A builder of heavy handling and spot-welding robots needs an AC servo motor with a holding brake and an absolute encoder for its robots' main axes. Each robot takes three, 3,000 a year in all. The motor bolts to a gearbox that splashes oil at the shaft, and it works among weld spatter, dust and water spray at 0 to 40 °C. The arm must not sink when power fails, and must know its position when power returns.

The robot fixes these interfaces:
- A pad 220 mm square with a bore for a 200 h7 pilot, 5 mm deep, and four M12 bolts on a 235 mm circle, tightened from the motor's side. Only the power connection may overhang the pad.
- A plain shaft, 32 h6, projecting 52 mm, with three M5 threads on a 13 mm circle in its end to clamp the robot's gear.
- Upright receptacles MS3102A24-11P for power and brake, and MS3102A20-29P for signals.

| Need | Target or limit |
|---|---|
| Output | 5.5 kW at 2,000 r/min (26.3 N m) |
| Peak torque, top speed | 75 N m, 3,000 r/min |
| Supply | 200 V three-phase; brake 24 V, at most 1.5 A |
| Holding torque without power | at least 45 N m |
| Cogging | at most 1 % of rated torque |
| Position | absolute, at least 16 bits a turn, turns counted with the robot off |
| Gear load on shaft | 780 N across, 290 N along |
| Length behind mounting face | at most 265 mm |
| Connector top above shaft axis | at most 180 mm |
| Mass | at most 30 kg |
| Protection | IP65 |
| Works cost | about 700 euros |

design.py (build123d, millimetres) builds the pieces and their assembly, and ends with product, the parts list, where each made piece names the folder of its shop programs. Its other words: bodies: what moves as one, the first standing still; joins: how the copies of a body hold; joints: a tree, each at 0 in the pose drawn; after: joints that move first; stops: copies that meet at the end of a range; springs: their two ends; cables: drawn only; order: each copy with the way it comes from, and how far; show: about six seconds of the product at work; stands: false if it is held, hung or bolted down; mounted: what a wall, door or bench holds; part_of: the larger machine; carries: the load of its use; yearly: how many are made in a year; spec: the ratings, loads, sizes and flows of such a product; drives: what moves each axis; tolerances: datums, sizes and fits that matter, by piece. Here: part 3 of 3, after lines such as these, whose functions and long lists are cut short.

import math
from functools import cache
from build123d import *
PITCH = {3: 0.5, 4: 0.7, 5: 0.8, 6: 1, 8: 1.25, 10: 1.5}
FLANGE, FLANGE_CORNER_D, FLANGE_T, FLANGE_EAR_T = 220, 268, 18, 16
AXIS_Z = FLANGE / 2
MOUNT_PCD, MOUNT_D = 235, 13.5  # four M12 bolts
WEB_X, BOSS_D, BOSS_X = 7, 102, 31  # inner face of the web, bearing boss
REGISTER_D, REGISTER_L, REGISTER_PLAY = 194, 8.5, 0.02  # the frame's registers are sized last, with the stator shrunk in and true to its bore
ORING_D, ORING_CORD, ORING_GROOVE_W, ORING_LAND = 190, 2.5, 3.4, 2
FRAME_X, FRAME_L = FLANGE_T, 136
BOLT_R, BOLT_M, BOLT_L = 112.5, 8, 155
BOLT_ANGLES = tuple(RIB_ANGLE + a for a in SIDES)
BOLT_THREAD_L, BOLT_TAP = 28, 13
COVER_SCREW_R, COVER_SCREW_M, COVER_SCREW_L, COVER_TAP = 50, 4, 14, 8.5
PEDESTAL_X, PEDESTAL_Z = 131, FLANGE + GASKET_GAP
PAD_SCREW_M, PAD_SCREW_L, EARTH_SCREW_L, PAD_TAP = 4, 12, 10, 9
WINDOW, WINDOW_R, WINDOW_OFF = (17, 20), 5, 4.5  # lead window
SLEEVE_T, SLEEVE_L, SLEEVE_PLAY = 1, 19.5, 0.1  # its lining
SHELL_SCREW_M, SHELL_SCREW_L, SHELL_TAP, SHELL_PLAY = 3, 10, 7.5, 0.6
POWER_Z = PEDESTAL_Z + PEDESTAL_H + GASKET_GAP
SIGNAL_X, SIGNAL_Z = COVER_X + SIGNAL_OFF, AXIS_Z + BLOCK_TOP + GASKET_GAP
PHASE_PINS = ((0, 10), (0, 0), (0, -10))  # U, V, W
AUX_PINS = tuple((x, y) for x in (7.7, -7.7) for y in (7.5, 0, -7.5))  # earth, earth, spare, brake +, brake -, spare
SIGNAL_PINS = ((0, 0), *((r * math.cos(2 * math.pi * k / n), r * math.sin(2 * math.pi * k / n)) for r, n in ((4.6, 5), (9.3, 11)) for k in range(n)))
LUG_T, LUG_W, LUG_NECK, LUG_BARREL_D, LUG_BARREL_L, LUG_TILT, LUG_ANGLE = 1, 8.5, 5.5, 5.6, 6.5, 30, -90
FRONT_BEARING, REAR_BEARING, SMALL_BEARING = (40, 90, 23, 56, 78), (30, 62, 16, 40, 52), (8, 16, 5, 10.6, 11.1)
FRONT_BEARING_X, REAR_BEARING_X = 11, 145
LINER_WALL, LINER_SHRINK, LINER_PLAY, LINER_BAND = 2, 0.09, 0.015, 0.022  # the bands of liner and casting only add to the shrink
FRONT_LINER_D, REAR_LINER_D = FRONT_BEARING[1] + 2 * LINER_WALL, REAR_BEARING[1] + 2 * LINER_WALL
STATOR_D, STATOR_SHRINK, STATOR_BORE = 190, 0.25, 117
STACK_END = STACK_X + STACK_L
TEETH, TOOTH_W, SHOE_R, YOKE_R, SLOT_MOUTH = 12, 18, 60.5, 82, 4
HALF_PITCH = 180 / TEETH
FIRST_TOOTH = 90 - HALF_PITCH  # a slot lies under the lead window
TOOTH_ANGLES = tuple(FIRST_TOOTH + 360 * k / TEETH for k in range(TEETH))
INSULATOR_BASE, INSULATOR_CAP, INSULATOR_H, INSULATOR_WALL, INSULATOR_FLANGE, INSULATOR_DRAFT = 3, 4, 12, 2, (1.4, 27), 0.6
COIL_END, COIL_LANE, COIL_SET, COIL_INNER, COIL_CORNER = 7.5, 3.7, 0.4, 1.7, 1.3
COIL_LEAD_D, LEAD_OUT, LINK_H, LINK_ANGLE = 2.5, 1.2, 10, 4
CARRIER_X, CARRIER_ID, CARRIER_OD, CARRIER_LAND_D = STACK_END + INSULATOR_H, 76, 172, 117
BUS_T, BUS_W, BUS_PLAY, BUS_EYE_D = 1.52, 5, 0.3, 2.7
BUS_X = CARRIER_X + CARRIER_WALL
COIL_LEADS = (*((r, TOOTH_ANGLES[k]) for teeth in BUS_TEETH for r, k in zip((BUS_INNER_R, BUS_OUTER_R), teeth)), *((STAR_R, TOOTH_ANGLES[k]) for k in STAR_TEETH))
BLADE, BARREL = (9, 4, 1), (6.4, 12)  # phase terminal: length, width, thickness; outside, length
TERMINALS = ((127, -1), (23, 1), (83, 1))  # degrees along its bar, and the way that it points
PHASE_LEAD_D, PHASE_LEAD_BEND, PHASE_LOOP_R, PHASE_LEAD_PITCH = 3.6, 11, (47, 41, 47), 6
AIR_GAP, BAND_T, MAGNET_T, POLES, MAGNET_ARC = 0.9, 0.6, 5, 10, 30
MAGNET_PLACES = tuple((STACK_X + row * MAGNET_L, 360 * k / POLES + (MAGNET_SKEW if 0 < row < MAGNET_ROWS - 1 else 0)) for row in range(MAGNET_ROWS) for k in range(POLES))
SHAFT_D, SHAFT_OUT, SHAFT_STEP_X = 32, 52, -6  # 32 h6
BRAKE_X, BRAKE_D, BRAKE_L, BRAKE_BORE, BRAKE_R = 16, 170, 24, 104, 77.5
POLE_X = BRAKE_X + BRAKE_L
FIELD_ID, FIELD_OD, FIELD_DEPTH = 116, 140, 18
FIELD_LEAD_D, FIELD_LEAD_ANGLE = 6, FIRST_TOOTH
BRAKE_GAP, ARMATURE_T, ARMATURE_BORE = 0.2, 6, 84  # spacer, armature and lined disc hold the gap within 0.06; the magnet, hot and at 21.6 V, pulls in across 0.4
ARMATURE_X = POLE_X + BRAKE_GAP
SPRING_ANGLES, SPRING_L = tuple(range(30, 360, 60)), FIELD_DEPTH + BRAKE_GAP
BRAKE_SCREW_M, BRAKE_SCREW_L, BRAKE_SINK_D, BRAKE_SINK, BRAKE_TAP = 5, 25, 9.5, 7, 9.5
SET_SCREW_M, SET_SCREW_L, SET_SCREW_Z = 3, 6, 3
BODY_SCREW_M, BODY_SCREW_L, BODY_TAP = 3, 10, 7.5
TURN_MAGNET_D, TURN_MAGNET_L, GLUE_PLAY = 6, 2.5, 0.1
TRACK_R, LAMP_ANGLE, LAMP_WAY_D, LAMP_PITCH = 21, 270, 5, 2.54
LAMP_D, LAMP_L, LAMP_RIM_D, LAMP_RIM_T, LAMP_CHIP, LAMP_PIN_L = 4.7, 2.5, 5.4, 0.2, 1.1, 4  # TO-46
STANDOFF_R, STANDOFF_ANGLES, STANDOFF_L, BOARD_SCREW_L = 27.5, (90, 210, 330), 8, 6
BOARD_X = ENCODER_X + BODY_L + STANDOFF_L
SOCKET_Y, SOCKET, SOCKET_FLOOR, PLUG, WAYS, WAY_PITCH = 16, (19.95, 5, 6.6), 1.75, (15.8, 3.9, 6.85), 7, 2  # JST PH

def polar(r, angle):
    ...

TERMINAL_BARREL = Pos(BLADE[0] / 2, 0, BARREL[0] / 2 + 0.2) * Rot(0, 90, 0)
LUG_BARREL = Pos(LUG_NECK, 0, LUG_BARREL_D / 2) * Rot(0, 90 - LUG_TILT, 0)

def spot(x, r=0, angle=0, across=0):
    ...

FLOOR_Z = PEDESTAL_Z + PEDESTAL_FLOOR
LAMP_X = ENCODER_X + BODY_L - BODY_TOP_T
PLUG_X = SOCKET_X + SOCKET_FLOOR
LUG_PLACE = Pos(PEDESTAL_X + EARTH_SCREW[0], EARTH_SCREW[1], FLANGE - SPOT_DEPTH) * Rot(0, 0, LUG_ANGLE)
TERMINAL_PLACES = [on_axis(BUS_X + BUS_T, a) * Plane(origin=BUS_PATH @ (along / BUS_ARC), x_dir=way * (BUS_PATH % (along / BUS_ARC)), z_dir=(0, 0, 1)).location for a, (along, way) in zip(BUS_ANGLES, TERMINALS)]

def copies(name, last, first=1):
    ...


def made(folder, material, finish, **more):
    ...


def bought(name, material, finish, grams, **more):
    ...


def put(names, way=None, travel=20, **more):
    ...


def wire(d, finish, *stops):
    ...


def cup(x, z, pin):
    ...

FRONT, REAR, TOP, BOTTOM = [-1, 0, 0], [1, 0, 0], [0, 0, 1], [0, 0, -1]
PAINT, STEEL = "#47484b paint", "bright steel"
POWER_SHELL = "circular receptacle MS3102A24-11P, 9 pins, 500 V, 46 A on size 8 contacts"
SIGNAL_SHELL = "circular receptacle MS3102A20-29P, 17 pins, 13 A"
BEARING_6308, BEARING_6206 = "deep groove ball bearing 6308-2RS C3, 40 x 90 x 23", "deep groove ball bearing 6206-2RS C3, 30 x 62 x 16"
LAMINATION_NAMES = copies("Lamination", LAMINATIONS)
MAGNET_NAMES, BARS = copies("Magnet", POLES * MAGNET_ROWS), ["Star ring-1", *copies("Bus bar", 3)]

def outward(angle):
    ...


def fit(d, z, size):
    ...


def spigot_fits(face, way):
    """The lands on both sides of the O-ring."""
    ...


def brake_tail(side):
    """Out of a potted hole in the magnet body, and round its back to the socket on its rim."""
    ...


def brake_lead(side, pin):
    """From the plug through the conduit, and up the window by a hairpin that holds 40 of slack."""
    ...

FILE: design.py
def coil_link(angle):
    """From one coil of a pair to the other, over the wedge's blade."""
    return wire(COIL_LEAD_D, "copper", *[(spot(STACK_END + LINK_H, (SHOE_R + YOKE_R) / 2, angle + side * LINK_ANGLE), outward(angle + 90)) for side in (-1, 1)])


def phase_lead(phase):
    """From its terminal it loops back over the carrier's shelf; the loop gives the 25 by which the receptacle is lifted to reach its cups."""
    mouth, way, inner = Plane(TERMINAL_PLACES[phase] * TERMINAL_BARREL).offset(BARREL[1]), TERMINALS[phase][1], PHASE_LOOP_R[phase]
    x, y, z = mouth.origin - Vector(0, 0, AXIS_Z)
    outer, first, across = math.hypot(y, z), math.degrees(math.atan2(z, y)) % 360, (1 - phase) * PHASE_LEAD_PITCH
    apex, last = first + way * math.degrees(math.asin((outer - inner) / (outer + inner))), math.degrees(math.acos((across - way * PHASE_LEAD_BEND) / (inner + PHASE_LEAD_BEND)))
    return wire(PHASE_LEAD_D, ("red", "white", "blue")[phase] + " plastic",
                (mouth.origin, mouth.z_dir), (spot(x, (outer + inner) / 2, apex), outward(apex + 180)), *[(spot(x, inner, a), outward(a - 90 * way)) for a in (first, last)],
                ([x, across, AXIS_Z + polar(inner + PHASE_LEAD_BEND, last)[1]], TOP), ([x, across, AXIS_Z + CARRIER_OD / 2 - 4], TOP),
                ([PEDESTAL_X + 2 * WINDOW_OFF, across, AXIS_Z + STATOR_D / 2], [-0.4, 0, 1]), ([PEDESTAL_X + 2, 1.15 * across, FLOOR_Z + SLEEVE_T], [-0.2, 0.02 * across, 1]),
                (cup(PEDESTAL_X, POWER_Z, PHASE_PINS[phase]), TOP))

def earth_lead(side, pin):
    """Half round inside the pedestal, so that the receptacle lifts with the other leads."""
    mouth, r = Plane(LUG_PLACE * LUG_BARREL).offset(LUG_BARREL_L), 15 - 1.3 * side
    loop = [(Pos(PEDESTAL_X, 0, FLOOR_Z + z) * Pos(*polar(r - inward, a)), a + 90 + 15 * inward) for a, inward, z in ((260, 0, 6.5), (335 - 25 * side, 2, 5.5))]
    return wire(2.4, "green plastic", (mouth.origin + Vector(1.25 * side, 0, 0), mouth.z_dir), *[(place.position, [*polar(1, heading), 0]) for place, heading in loop], (cup(PEDESTAL_X, POWER_Z, pin), TOP))


def signal_wire(way, pin):
    """With a loop behind the board, so that the cover comes off far enough to reach the plug."""
    y, top, z, bend = (way - (WAYS - 1) / 2) * WAY_PITCH, PLUG_X + PLUG[2], AXIS_Z + SOCKET_Y, 3.5
    low = AXIS_Z - 18
    return wire(1.1, ("red", "black", "blue", "white", "orange", "brown", "green")[way] + " plastic",
                ([top, y, z], REAR), ([top + bend, y, z - bend], BOTTOM), ([top + bend, y, low], BOTTOM), ([top + 2 * bend, y, low - bend], REAR), ([top + 3 * bend, y, low], TOP),
                ([top + 3 * bend, y, z + 3 * bend], TOP), ([top, y, z + 6 * bend], FRONT), (cup(SIGNAL_X, SIGNAL_Z, pin), TOP))


def lamp_lead(side):
    across, turn = side * LAMP_PITCH / 2, (STANDOFF_R - TRACK_R) / 2
    return wire(0.8, "red plastic" if side > 0 else "black plastic",
                (spot(LAMP_X - LAMP_PIN_L, TRACK_R, LAMP_ANGLE, across), FRONT), (spot(LAMP_X - LAMP_PIN_L - turn, TRACK_R + turn, LAMP_ANGLE, across), BOTTOM),
                (spot(LAMP_X - LAMP_PIN_L, STANDOFF_R, LAMP_ANGLE, across), REAR), (spot(BOARD_X, STANDOFF_R, LAMP_ANGLE, across), REAR))


WIRED_PINS = sorted([*SIGNAL_PINS[1:6], SIGNAL_PINS[10], SIGNAL_PINS[13]], key=lambda p: p[1])

product = {
    "name": "AC servo motor, 5.5 kW, for a robot's main axes",
    "yearly": 3000,
    "part_of": "industrial robot",
    "pieces": {
        "Front bracket": made("front_bracket", "aluminium A356", PAINT, threads=[
            {"male": False, "d": BOLT_M, "pitch": PITCH[BOLT_M], "from": [*polar(BOLT_R, a), FLANGE_T], "to": [*polar(BOLT_R, a), FLANGE_T - BOLT_TAP]} for a in BOLT_ANGLES]),
        "Frame": made("frame", "aluminium 6063-T6", PAINT),
        "Rear plate": made("rear_plate", "aluminium A380", PAINT),
        "Encoder cover": made("encoder_cover", "aluminium A380", PAINT),
        "Pedestal": made("pedestal", "aluminium A380", PAINT),
        "Through bolt": made("through_bolt", "bolt steel 23MnB4", "#55565a paint", threads=[{"male": True, "d": BOLT_M, "pitch": PITCH[BOLT_M], "from": [0, 0, BOLT_THREAD_L - BOLT_L], "to": [0, 0, -BOLT_L]}]),
        "Cover gasket": made("cover_gasket", "rubber NBR", "black rubber"),
        "Pedestal gasket": made("pedestal_gasket", "rubber NBR", "black rubber"),
        "Power gasket": made("power_gasket", "rubber NBR", "black rubber"),
        "Signal gasket": made("signal_gasket", "rubber NBR", "black rubber"),
        "Lead sleeve": made("lead_sleeve", "silicone", "#a8452f rubber"),
        "Lamination": made("lamination", "electrical steel M270-35A", "grey steel"),
        "Front liner": made("front_liner", "steel C45", STEEL),
        "Rear liner": made("rear_liner", "steel C45", STEEL),
        "End insulator": made("end_insulator", "PPS-GF40", "#e3d9bd plastic"),
        "Slot liner": made("slot_liner", "PET", "#efe6c8 plastic"),  # polyester film faced with aramid paper, class F
        "Slot wedge": made("slot_wedge", "PPS-GF40", "#e3d9bd plastic"),
        "Bus carrier": made("bus_carrier", "PPS-GF40", "#e3d9bd plastic"),
        "Star ring": made("star_ring", "copper", "copper"),
        "Bus bar": made("bus_bar", "copper", "copper"),
        "Shaft": made("shaft", "alloy steel 42CrMo4", STEEL),
        "Rotor core": made("rotor_core", "mild steel S235", STEEL),
        "Brake body": made("brake_body", "mild steel S235", "zinc steel"),
        "Armature": made("armature", "mild steel S235", "blackened steel"),
        "Fixed plate": made("fixed_plate", "mild steel S235", "blackened steel"),
        "Brake disc": made("brake_disc", "mild steel S235", "blackened steel"),
        "Lining": made("lining", "bakelite", "#5b4632 plastic"),  # phenolic friction compound with aramid fibre, friction class FF (0.35 to 0.45)
        "Brake hub": made("brake_hub", "steel C45", "blackened steel"),
        "Spacer": made("spacer", "stainless steel 303", STEEL),
        "Brake spring": made("brake_spring", "spring steel", STEEL),
        "Coupling hub": made("coupling_hub", "free-cutting steel 11SMnPb30", "blackened steel"),
        "Oldham disc": made("oldham_disc", "PPS-GF40", "#3a332c plastic"),  # a grade with PTFE
        "Encoder body": made("encoder_body", "aluminium 6061-T6", "aluminium"),
        "Encoder spindle": made("encoder_spindle", "stainless steel 303", STEEL),
        "Spindle hub": made("spindle_hub", "stainless steel 303", STEEL),
        "Encoder board": made("encoder_board", "FR4", "green"),
        "Stator coil": bought("enamelled copper wire 1.18 mm, class H: stator winding of 32 turns of two strands", "copper", "copper", 122),
        "Brake coil": bought("enamelled copper wire 0.5 mm: potted brake coil of 540 turns, 24 V 30 W", "copper", "copper", 430),
        "Magnet": bought("NdFeB arc magnet N38UH, R57 x R52 x 30 deg x 14, epoxy-coated", "NdFeB", "dark grey paint", 15),
        "Magnet band": bought("aramid cord, wetted with epoxy and wound to a band 0.6 thick", "aramid cord", "#cdb75c plastic", 16, flexible=True),
        "Front bearing inner": bought(BEARING_6308, "bearing steel 100Cr6", STEEL, 330),
        "Front bearing outer": bought(BEARING_6308, "bearing steel 100Cr6", STEEL, 310),
        "Rear bearing inner": bought(BEARING_6206, "bearing steel 100Cr6", STEEL, 95),
        "Rear bearing outer": bought(BEARING_6206, "bearing steel 100Cr6", STEEL, 105),
        "Encoder bearing inner": {"bought": "BEARING 688"},
        "Encoder bearing outer": {"bought": "BEARING 688"},
        "Oil seal": bought("rotary shaft seal 35 x 52 x 7, type AS, fkm", "rubber FKM", "black rubber", 18),
        "O-ring": {"bought": f"ORING {ORING_D}x{ORING_CORD}"},
        "Wave washer": bought("wave spring washer for bearing 6206, 61.6 x 52.3 x 0.7, 120 N as fitted", "spring steel", STEEL, 4.6),
        "Clamp washer": bought("wave spring washer for bearing 6308, 89.4 x 79 x 1, six waves, 900 N as fitted", "spring steel", STEEL, 11),
        "Preload washer": bought("wave spring washer for bearing 625, 15.6 x 12.8 x 0.2, 20 N", "spring steel", STEEL, 0.098, flexible=True),
        "Bearing circlip": bought("shaft circlip DIN 471 40 x 1.75, groove 37.5 x 1.85", "spring steel", "blackened spring steel", 6, flexible=True),
        "Hub circlip": bought("shaft circlip DIN 471 50 x 2, groove 47 x 2.15", "spring steel", "blackened spring steel", 10, flexible=True),
        "Core key": bought("parallel key DIN6885 A 10 x 8 x 32, steel C45", "steel C45", STEEL, 19),
        "Hub key": bought("parallel key DIN6885 A 8 x 7 x 20, steel C45", "steel C45", STEEL, 8),
        "Spring washer": bought("spring lock washer M8, DIN 7980, square section, 8.1 x 12.7 x 2", "zinc steel", PAINT, 1),
        "Lock washer": bought("spring lock washer M4, DIN 7980, square section, 4.1 x 7 x 1.2", "zinc steel", "zinc steel", 0.2),
        "Stop washer": {"bought": f"ISO7089 M{COVER_SCREW_M}"},
        # These two carry the earth, so they go in dry, on lock washers.
        "Pedestal screw": {"bought": f"ISO4762 M{PAD_SCREW_M}x{PAD_SCREW_L}", "finish": "zinc steel"},
        "Earth screw": {"bought": f"ISO4762 M{PAD_SCREW_M}x{EARTH_SCREW_L}", "finish": "zinc steel"},
        # These screws and the standoffs come with a patch of thread locker.
        "Set screw": {"bought": f"ISO4026 M{SET_SCREW_M}x{SET_SCREW_L}"},
        "Brake screw": {"bought": f"ISO4762 M{BRAKE_SCREW_M}x{BRAKE_SCREW_L}"},
        "Plate screw": {"bought": f"ISO10642 M{BRAKE_SCREW_M}x{BRAKE_SCREW_L}"},
        "Cover screw": {"bought": f"ISO4762 M{COVER_SCREW_M}x{COVER_SCREW_L}", "finish": PAINT},
        "Encoder screw": {"bought": f"ISO4762 M{BODY_SCREW_M}x{BODY_SCREW_L}"},
        "Receptacle screw": {"bought": f"ISO7045 M{SHELL_SCREW_M}x{SHELL_SCREW_L}", "finish": "blackened steel"},
        "Board screw": {"bought": f"ISO7045 M{BODY_SCREW_M}x{BOARD_SCREW_L}"},
        "Standoff": bought("male-female hexagon standoff M3 x 8 + 6, 5.5 across flats, brass", "brass", "brass", 1.8, threads=[
            {"male": True, "d": 3, "pitch": 0.5, "from": [0, 0, 0], "to": [0, 0, -6]}, {"male": False, "d": 3, "pitch": 0.5, "from": [0, 0, STANDOFF_L], "to": [0, 0, STANDOFF_L - 6]}]),
        "Code disc": bought("glass code disc 47 x 14 x 1.1, chrome absolute tracks and 1,024 lines", "glass", "clear", 4.4),
        "Turn magnet": {"bought": f"MAGNET {TURN_MAGNET_D}x{TURN_MAGNET_L}"},  # magnetised across its diameter
        "Encoder lamp": bought("point-source infrared LED, 850 nm, spot 0.15 mm, 50 mA 0.09 W, TO-46 can with a flat window", "steel", "gold", 0.3),
        "Lens": bought("singlet lens 6 mm, plano-convex, f 10 mm, glass", "glass", "clear glass", 0.14),
        "Photo sensor": bought("iC-LNB opto encoder chip, 18 bit, optoQFN38 7 x 5, 5 V", "epoxy", "black plastic", 0.1),
        "Reticle": bought("glass reticle 5.5 x 3.5 x 0.5, chrome slits that match the code disc", "glass", "clear", 0.02),
        "Turn sensor": bought("battery-backed Hall turn counter chip for a magnet in line, 20 to 100 mT, 3.6 V, QFN 3 x 3 x 0.9", "epoxy", "black plastic", 0.02),
        "Lead bush": bought("nylon shoulder bush 3.7 x 4.85 x 14, a grommet for the lamp's leads", "PA6", "white plastic", 0.15),
        "Board socket": bought("JST B7B-PH-SM4-TB header, 7 ways, 2 A", "PA6", "white plastic", 0.7),
        "Harness plug": bought("JST PHR-7 keyed plug, 7 ways, 2 A", "PA6", "white plastic", 0.5),
        "Brake socket": bought("keyed wire-to-wire socket, 2 ways at 2.5 mm, 250 V 3 A, 125 C", "PA6", "white plastic", 0.4),
        "Brake plug": bought("keyed wire-to-wire plug, 2 ways at 2.5 mm, 250 V 3 A, 125 C", "PA6", "white plastic", 0.3),
        "Lead conduit": bought("epoxy-glass insulating tube 5 x 4, cut to 60", "glass fibre", "#b9c48a plastic", 0.8),
        "Phase terminal": bought("insulated crimp terminal 6 mm2 with a flat blade 4 x 9, 48 A", "copper", "yellow plastic", 1.8),
        "Earth lug": bought("angled ring terminal 6 mm2 (two AWG 12), M4", "copper, tinned", "tin", 1.8),
        "Power receptacle": bought(POWER_SHELL, "aluminium", PAINT, 48),
        "Phase contact": bought(POWER_SHELL, "brass", "silver", 3),
        "Auxiliary contact": bought(POWER_SHELL, "brass", "silver", 1.3),
        "Signal receptacle": bought(SIGNAL_SHELL, "aluminium", PAINT, 33),
        "Signal contact": bought(SIGNAL_SHELL, "brass", "gold", 0.5),
    },
    "bodies": {
        "frame": ["Front bracket-1"],
        "rotor": ["Shaft-1", "Core key-1", "Rotor core-1", *MAGNET_NAMES, "Magnet band-1", "Front bearing inner-1", "Bearing circlip-1", "Rear bearing inner-1",
                  "Hub key-1", "Brake hub-1", "Hub circlip-1", "Brake disc-1", "Lining-1", "Coupling hub-1", "Set screw-1", "Oldham disc-1",
                  "Encoder spindle-1", *copies("Encoder bearing inner", 2), "Spindle hub-1", "Code disc-1", "Turn magnet-1"],
        "armature": ["Armature-1"],
    },
    "joins": [
        *[[a, b, "weld"] for a, b in zip(LAMINATION_NAMES, LAMINATION_NAMES[1:])],  # laser seams along the notches
        *[[name, "Frame-1", "press"] for name in LAMINATION_NAMES],  # the frame is shrunk on
        ["Front liner-1", "Front bracket-1", "press"], ["Rear liner-1", "Rear plate-1", "press"], ["Lead sleeve-1", "Pedestal-1", "glue"],
        # The varnish bonds all that lies on the core.
        ["End insulator-1", LAMINATION_NAMES[0], "glue"], ["End insulator-2", LAMINATION_NAMES[-1], "glue"],
        *[[name, end, "glue"] for name in (*copies("Stator coil", TEETH), *copies("Slot liner", TEETH), "Lead conduit-1") for end in copies("End insulator", 2)],
        *[[wedge, liner, "glue"] for wedge, liner in zip(copies("Slot wedge", TEETH), copies("Slot liner", TEETH))],
        *[["Bus carrier-1", name, "glue"] for name in ("End insulator-2", *BARS)],
        *[[terminal, bar, "weld"] for terminal, bar in zip(copies("Phase terminal", 3), copies("Bus bar", 3))],
        ["Rotor core-1", "Shaft-1", "press"], ["Coupling hub-1", "Shaft-1", "press"],  # both shrunk on; the key and the set screw carry the torque
        *[[name, other, "glue"] for name in MAGNET_NAMES for other in ("Rotor core-1", "Magnet band-1")],
        ["Front bearing inner-1", "Shaft-1", "press"], ["Rear bearing inner-1", "Shaft-1", "press"], ["Oil seal-1", "Front bracket-1", "press"],
        ["Brake coil-1", "Brake body-1", "glue"], ["Lining-1", "Brake disc-1", "overmould"], ["Brake socket-1", "Brake body-1", "glue"],
        *[[name, "Encoder body-1", "glue"] for name in copies("Encoder bearing outer", 2)], ["Lead bush-1", "Encoder body-1", "glue"],
        *[[name, "Encoder spindle-1", "press"] for name in (*copies("Encoder bearing inner", 2), "Spindle hub-1")],
        ["Code disc-1", "Encoder spindle-1", "glue"], ["Turn magnet-1", "Encoder spindle-1", "glue"], ["Encoder lamp-1", "Encoder body-1", "glue"], ["Lens-1", "Encoder body-1", "glue"],
        ["Photo sensor-1", "Encoder board-1", "solder"], ["Reticle-1", "Photo sensor-1", "glue"], ["Turn sensor-1", "Encoder board-1", "solder"],
        ["Board socket-1", "Encoder board-1", "solder"], ["Harness plug-1", "Board socket-1", "press"], ["Brake plug-1", "Brake socket-1", "press"],  # the plugs have friction locks
    ],
    "joints": [
        {"name": "shaft", "type": "hinge", "on": "frame", "moves": "rotor", "at": spot(FRONT_BEARING_X + FRONT_BEARING[2] / 2), "axis": REAR, "after": {"brake": BRAKE_GAP}},
        # The coil pulls the armature in; without current the springs' 1,270 N clamp the disc.
        {"name": "brake", "type": "slide", "on": "frame", "moves": "armature", "at": spot(ARMATURE_X), "axis": FRONT, "range": [0, BRAKE_GAP]},
    ],
    "stops": [{"joint": "brake", "at": 0, "between": ["Armature-1", "Lining-1"]}, {"joint": "brake", "at": BRAKE_GAP, "between": ["Armature-1", "Brake body-1"]}],
    "springs": [{"copy": name, "from": ["frame", spot(POLE_X - FIELD_DEPTH, BRAKE_R, a)], "to": ["armature", spot(ARMATURE_X, BRAKE_R, a)]} for name, a in zip(copies("Brake spring", len(SPRING_ANGLES)), SPRING_ANGLES)],
    "drives": [
        {"joint": "shaft", "by": ["Stator coil-1", "Magnet-1"], "rated": 26.3, "peak": 75, "speed": 3000 * 6, "brake": True},
    ],
    # Motor rail: three phases of 200 V from the robot's amplifier, which has the fuses and watches the winding's heat by its current. At 0.86 N m an ampere that is
    # 31 A rated (35 when hot) and about 96 A peak (110): size 8 contacts, AWG 10 leads, crimp terminals, bus bars of 7.6 mm2, two pairs of coils a phase, star ring.
    # Earth: two size 12 contacts and two AWG 12 leads (6.6 mm2 against the phases' 5.3) to one lug, on a bare seat in the frame under a screw of its own.
    # Brake rail: 24 V, 1.25 A from the controller's brake output, which has the surge suppressor: two size 12 contacts, AWG 20 leads for 600 V, keyed plug, brake coil.
    # Encoder rails: 5 V, 0.1 A from the amplifier, and 3.6 V from the robot's backup battery; with the serial pair and the screen they run from the
    # signal receptacle to the keyed plug on the board, which feeds the lamp and the turn sensor. The robot's stop circuit cuts the motor and brake rails, so the brake closes.
    "cables": [
        *[wire(COIL_LEAD_D, "copper", (spot(STACK_END + INSULATOR_CAP + COIL_END, r, a), REAR), (spot(BUS_X + BUS_T + LEAD_OUT, r, a), REAR)) for r, a in COIL_LEADS],
        *[coil_link(a + HALF_PITCH) for a in TOOTH_ANGLES[::2]],
        *[phase_lead(phase) for phase in range(3)],
        earth_lead(-1, AUX_PINS[0]), earth_lead(1, AUX_PINS[1]),
        brake_lead(1, AUX_PINS[3]), brake_lead(-1, AUX_PINS[4]), brake_tail(1), brake_tail(-1),
        *[signal_wire(way, pin) for way, pin in enumerate(WIRED_PINS)],
        lamp_lead(1), lamp_lead(-1),
    ],
    "order": [
        {"group": "core", "steps": [put(LAMINATION_NAMES[0]), *[put(name, REAR, 2) for name in LAMINATION_NAMES[1:]]]},
        # Coil ends and terminals are welded on the bench, with the leads already crimped; then the stator is varnished.
        {"group": "stator", "steps": [
            put("@core"), put("End insulator-1", FRONT), put("End insulator-2", REAR), put(copies("Slot liner", TEETH), REAR, 80), put(copies("Stator coil", TEETH), in_place="wound"),
            put(copies("Slot wedge", TEETH), FRONT, 85), put("Lead conduit-1", outward(FIRST_TOOTH)), put("Bus carrier-1", REAR), put(BARS, REAR), put(copies("Phase terminal", 3), REAR)]},
        # The registers are bored to size once the frame has cooled on the stator.
        # All leads are drawn up the window and soldered to the lifted receptacle before the rotor comes near; their slack goes back in through the open rear end.
        {"group": "wound frame", "steps": [
            put("Frame-1"), put("@stator", REAR, 110), put("Pedestal gasket-1", TOP), put("Pedestal-1", TOP), put("Lead sleeve-1", TOP, 50), put("Earth lug-1", TOP, 40),
            put(copies("Lock washer", 3), TOP, 40), put([*copies("Pedestal screw", 2), "Earth screw-1"], TOP, 45),
            put("Power gasket-1", TOP), put(["Power receptacle-1", *copies("Phase contact", 3), *copies("Auxiliary contact", 6)], TOP), put(copies("Receptacle screw", 4), TOP, 35)]},
        {"group": "rotor", "steps": [
            put("Shaft-1"), put(["Core key-1", "Hub key-1"], [0, 1, 0]), put("Rotor core-1", REAR, 100),
            *[put(name, outward(a + MAGNET_ARC / 2)) for name, (_, a) in zip(MAGNET_NAMES, MAGNET_PLACES)], put("Magnet band-1", in_place="wound"),
            put("Brake hub-1", FRONT, 120), put("Hub circlip-1", FRONT, 100), put(["Rear bearing inner-1", "Rear bearing outer-1"], REAR, 30), put("Coupling hub-1", REAR), put("Set screw-1", outward(0))]},
        {"group": "lined disc", "steps": [put("Brake disc-1"), put("Lining-1", REAR)]},
        {"group": "brake", "steps": [
            put("Brake body-1"), put("Brake coil-1", REAR, 25), put("Brake socket-1", outward(FIELD_LEAD_ANGLE)), put(copies("Brake spring", len(SPRING_ANGLES)), REAR, 25), put(copies("Spacer", 3), REAR),
            put("Armature-1", REAR), put("@lined disc", REAR), put("Fixed plate-1", REAR)]},
        # Each liner is bored to size once its casting has cooled on it, before the O-ring goes on.
        {"group": "front end", "steps": [put("Front bracket-1"), put("Front liner-1", REAR, 30), put("O-ring-1", REAR)]},
        {"group": "rear end", "steps": [put("Rear plate-1"), put("Rear liner-1", FRONT, 30), put("O-ring-2", FRONT), put("Wave washer-1", FRONT, 30)]},
        {"group": "board", "steps": [put("Encoder board-1"), put("Board socket-1", REAR), put("Turn sensor-1", REAR), put("Photo sensor-1", FRONT), put("Reticle-1", FRONT)]},
        # The small bearings are pressed on by their inner rings; their outer rings slide into the body.
        {"group": "spindle", "steps": [put("Encoder spindle-1"), put(["Encoder bearing inner-2", "Encoder bearing outer-2"], FRONT, 30)]},
        {"group": "encoder", "steps": [
            put("Encoder body-1"), put("Encoder lamp-1", path=[[-6, 0, 0], [0, 0, -25]]), put("Lens-1", REAR), put("Lead bush-1", REAR),
            put("@spindle", REAR, 30), put("Preload washer-1", FRONT, 35),
            put(["Encoder bearing inner-1", "Encoder bearing outer-1"], FRONT, 35), put("Spindle hub-1", FRONT, 30),
            put("Turn magnet-1", REAR), put("Code disc-1", REAR), put(copies("Standoff", 3), REAR), put("@board", REAR), put(copies("Board screw", 3), REAR)]},
        {"group": "cover", "steps": [
            put("Encoder cover-1"), put("Signal gasket-1", TOP), put(["Signal receptacle-1", *copies("Signal contact", len(SIGNAL_PINS))], TOP), put(copies("Receptacle screw", 8, 5), TOP, 35)]},
        # The brake goes on unclamped: the hub centres its disc and the bearing its body, and only then do the plate screws load the springs.
        put("@rotor"), put("@brake", FRONT, 115), put("Clamp washer-1", FRONT, 95), put(["Front bearing inner-1", "Front bearing outer-1"], FRONT, 90), put("Bearing circlip-1", FRONT, 70),
        put(copies("Plate screw", 3), REAR, 30), put("@front end", FRONT, 90), put(copies("Brake screw", 4), REAR, 60),
        # The brake is plugged in while the frame is held 35 short of its seat.
        put("Brake plug-1", REAR), put("@wound frame", REAR, 160),
        put("@rear end", REAR, 35), put(copies("Spring washer", 4), REAR), put(copies("Through bolt", 4), REAR, 165), put("Oil seal-1", FRONT, 60),
        put("Oldham disc-1", REAR), put("@encoder", REAR, 25), put(copies("Encoder screw", 3), REAR, 55),
        put("Cover gasket-1", REAR, 60), put(copies("Stop washer", 4), REAR), put("Harness plug-1", REAR), put("@cover", REAR, 70), put(copies("Cover screw", 4), REAR, 80),
    ],
    "show": [
        {"move": {"brake": BRAKE_GAP}, "seconds": 0.4},
        {"move": {"shaft": 720}, "seconds": 2.6},
        {"move": {"shaft": 180}, "seconds": 2},
        {"move": {"shaft": 360}, "seconds": 0.8},
        {"move": {"brake": 0}, "seconds": 0.4},
    ],
    "tolerances": {
        "Frame": {"features": [fit(REGISTER_D, z, "H6") for z in (REGISTER_L / 2, FRAME_L - REGISTER_L / 2)]},
        "Front bracket": {"features": [*spigot_fits(FLANGE_T, 1), fit(FRONT_LINER_D, (FRONT_BEARING_X + BOSS_X) / 2, [-LINER_BAND, 0])]},
        "Rear plate": {"features": [*spigot_fits(0, -1), fit(REAR_LINER_D, 0, [-LINER_BAND, 0])]},
        **{name: {"features": [fit(bearing[1] + LINER_PLAY, bearing[2] / 2, "H6"), fit(d + LINER_SHRINK, bearing[2] / 2, [0, LINER_BAND])]}
           for name, bearing, d in (("Front liner", FRONT_BEARING, FRONT_LINER_D), ("Rear liner", REAR_BEARING, REAR_LINER_D))},
    },
    "stands": False,
    "mounted": ["Front bracket-1"],
    "carries": [{"on": ["Shaft-1"], "newtons": 780}],
    "spec": {
        "grams": 27000,
        "volts": 200, "watts": 5500, "ip": 65,
        "mates": [["Front bracket-1", f"PCD {MOUNT_PCD}"]],
        "loads": [{"joint": "shaft", "newton_metres": 75}, {"on": "Shaft-1", "newtons": 290, "way": REAR, "at": spot(-SHAFT_OUT)}],
    },
}
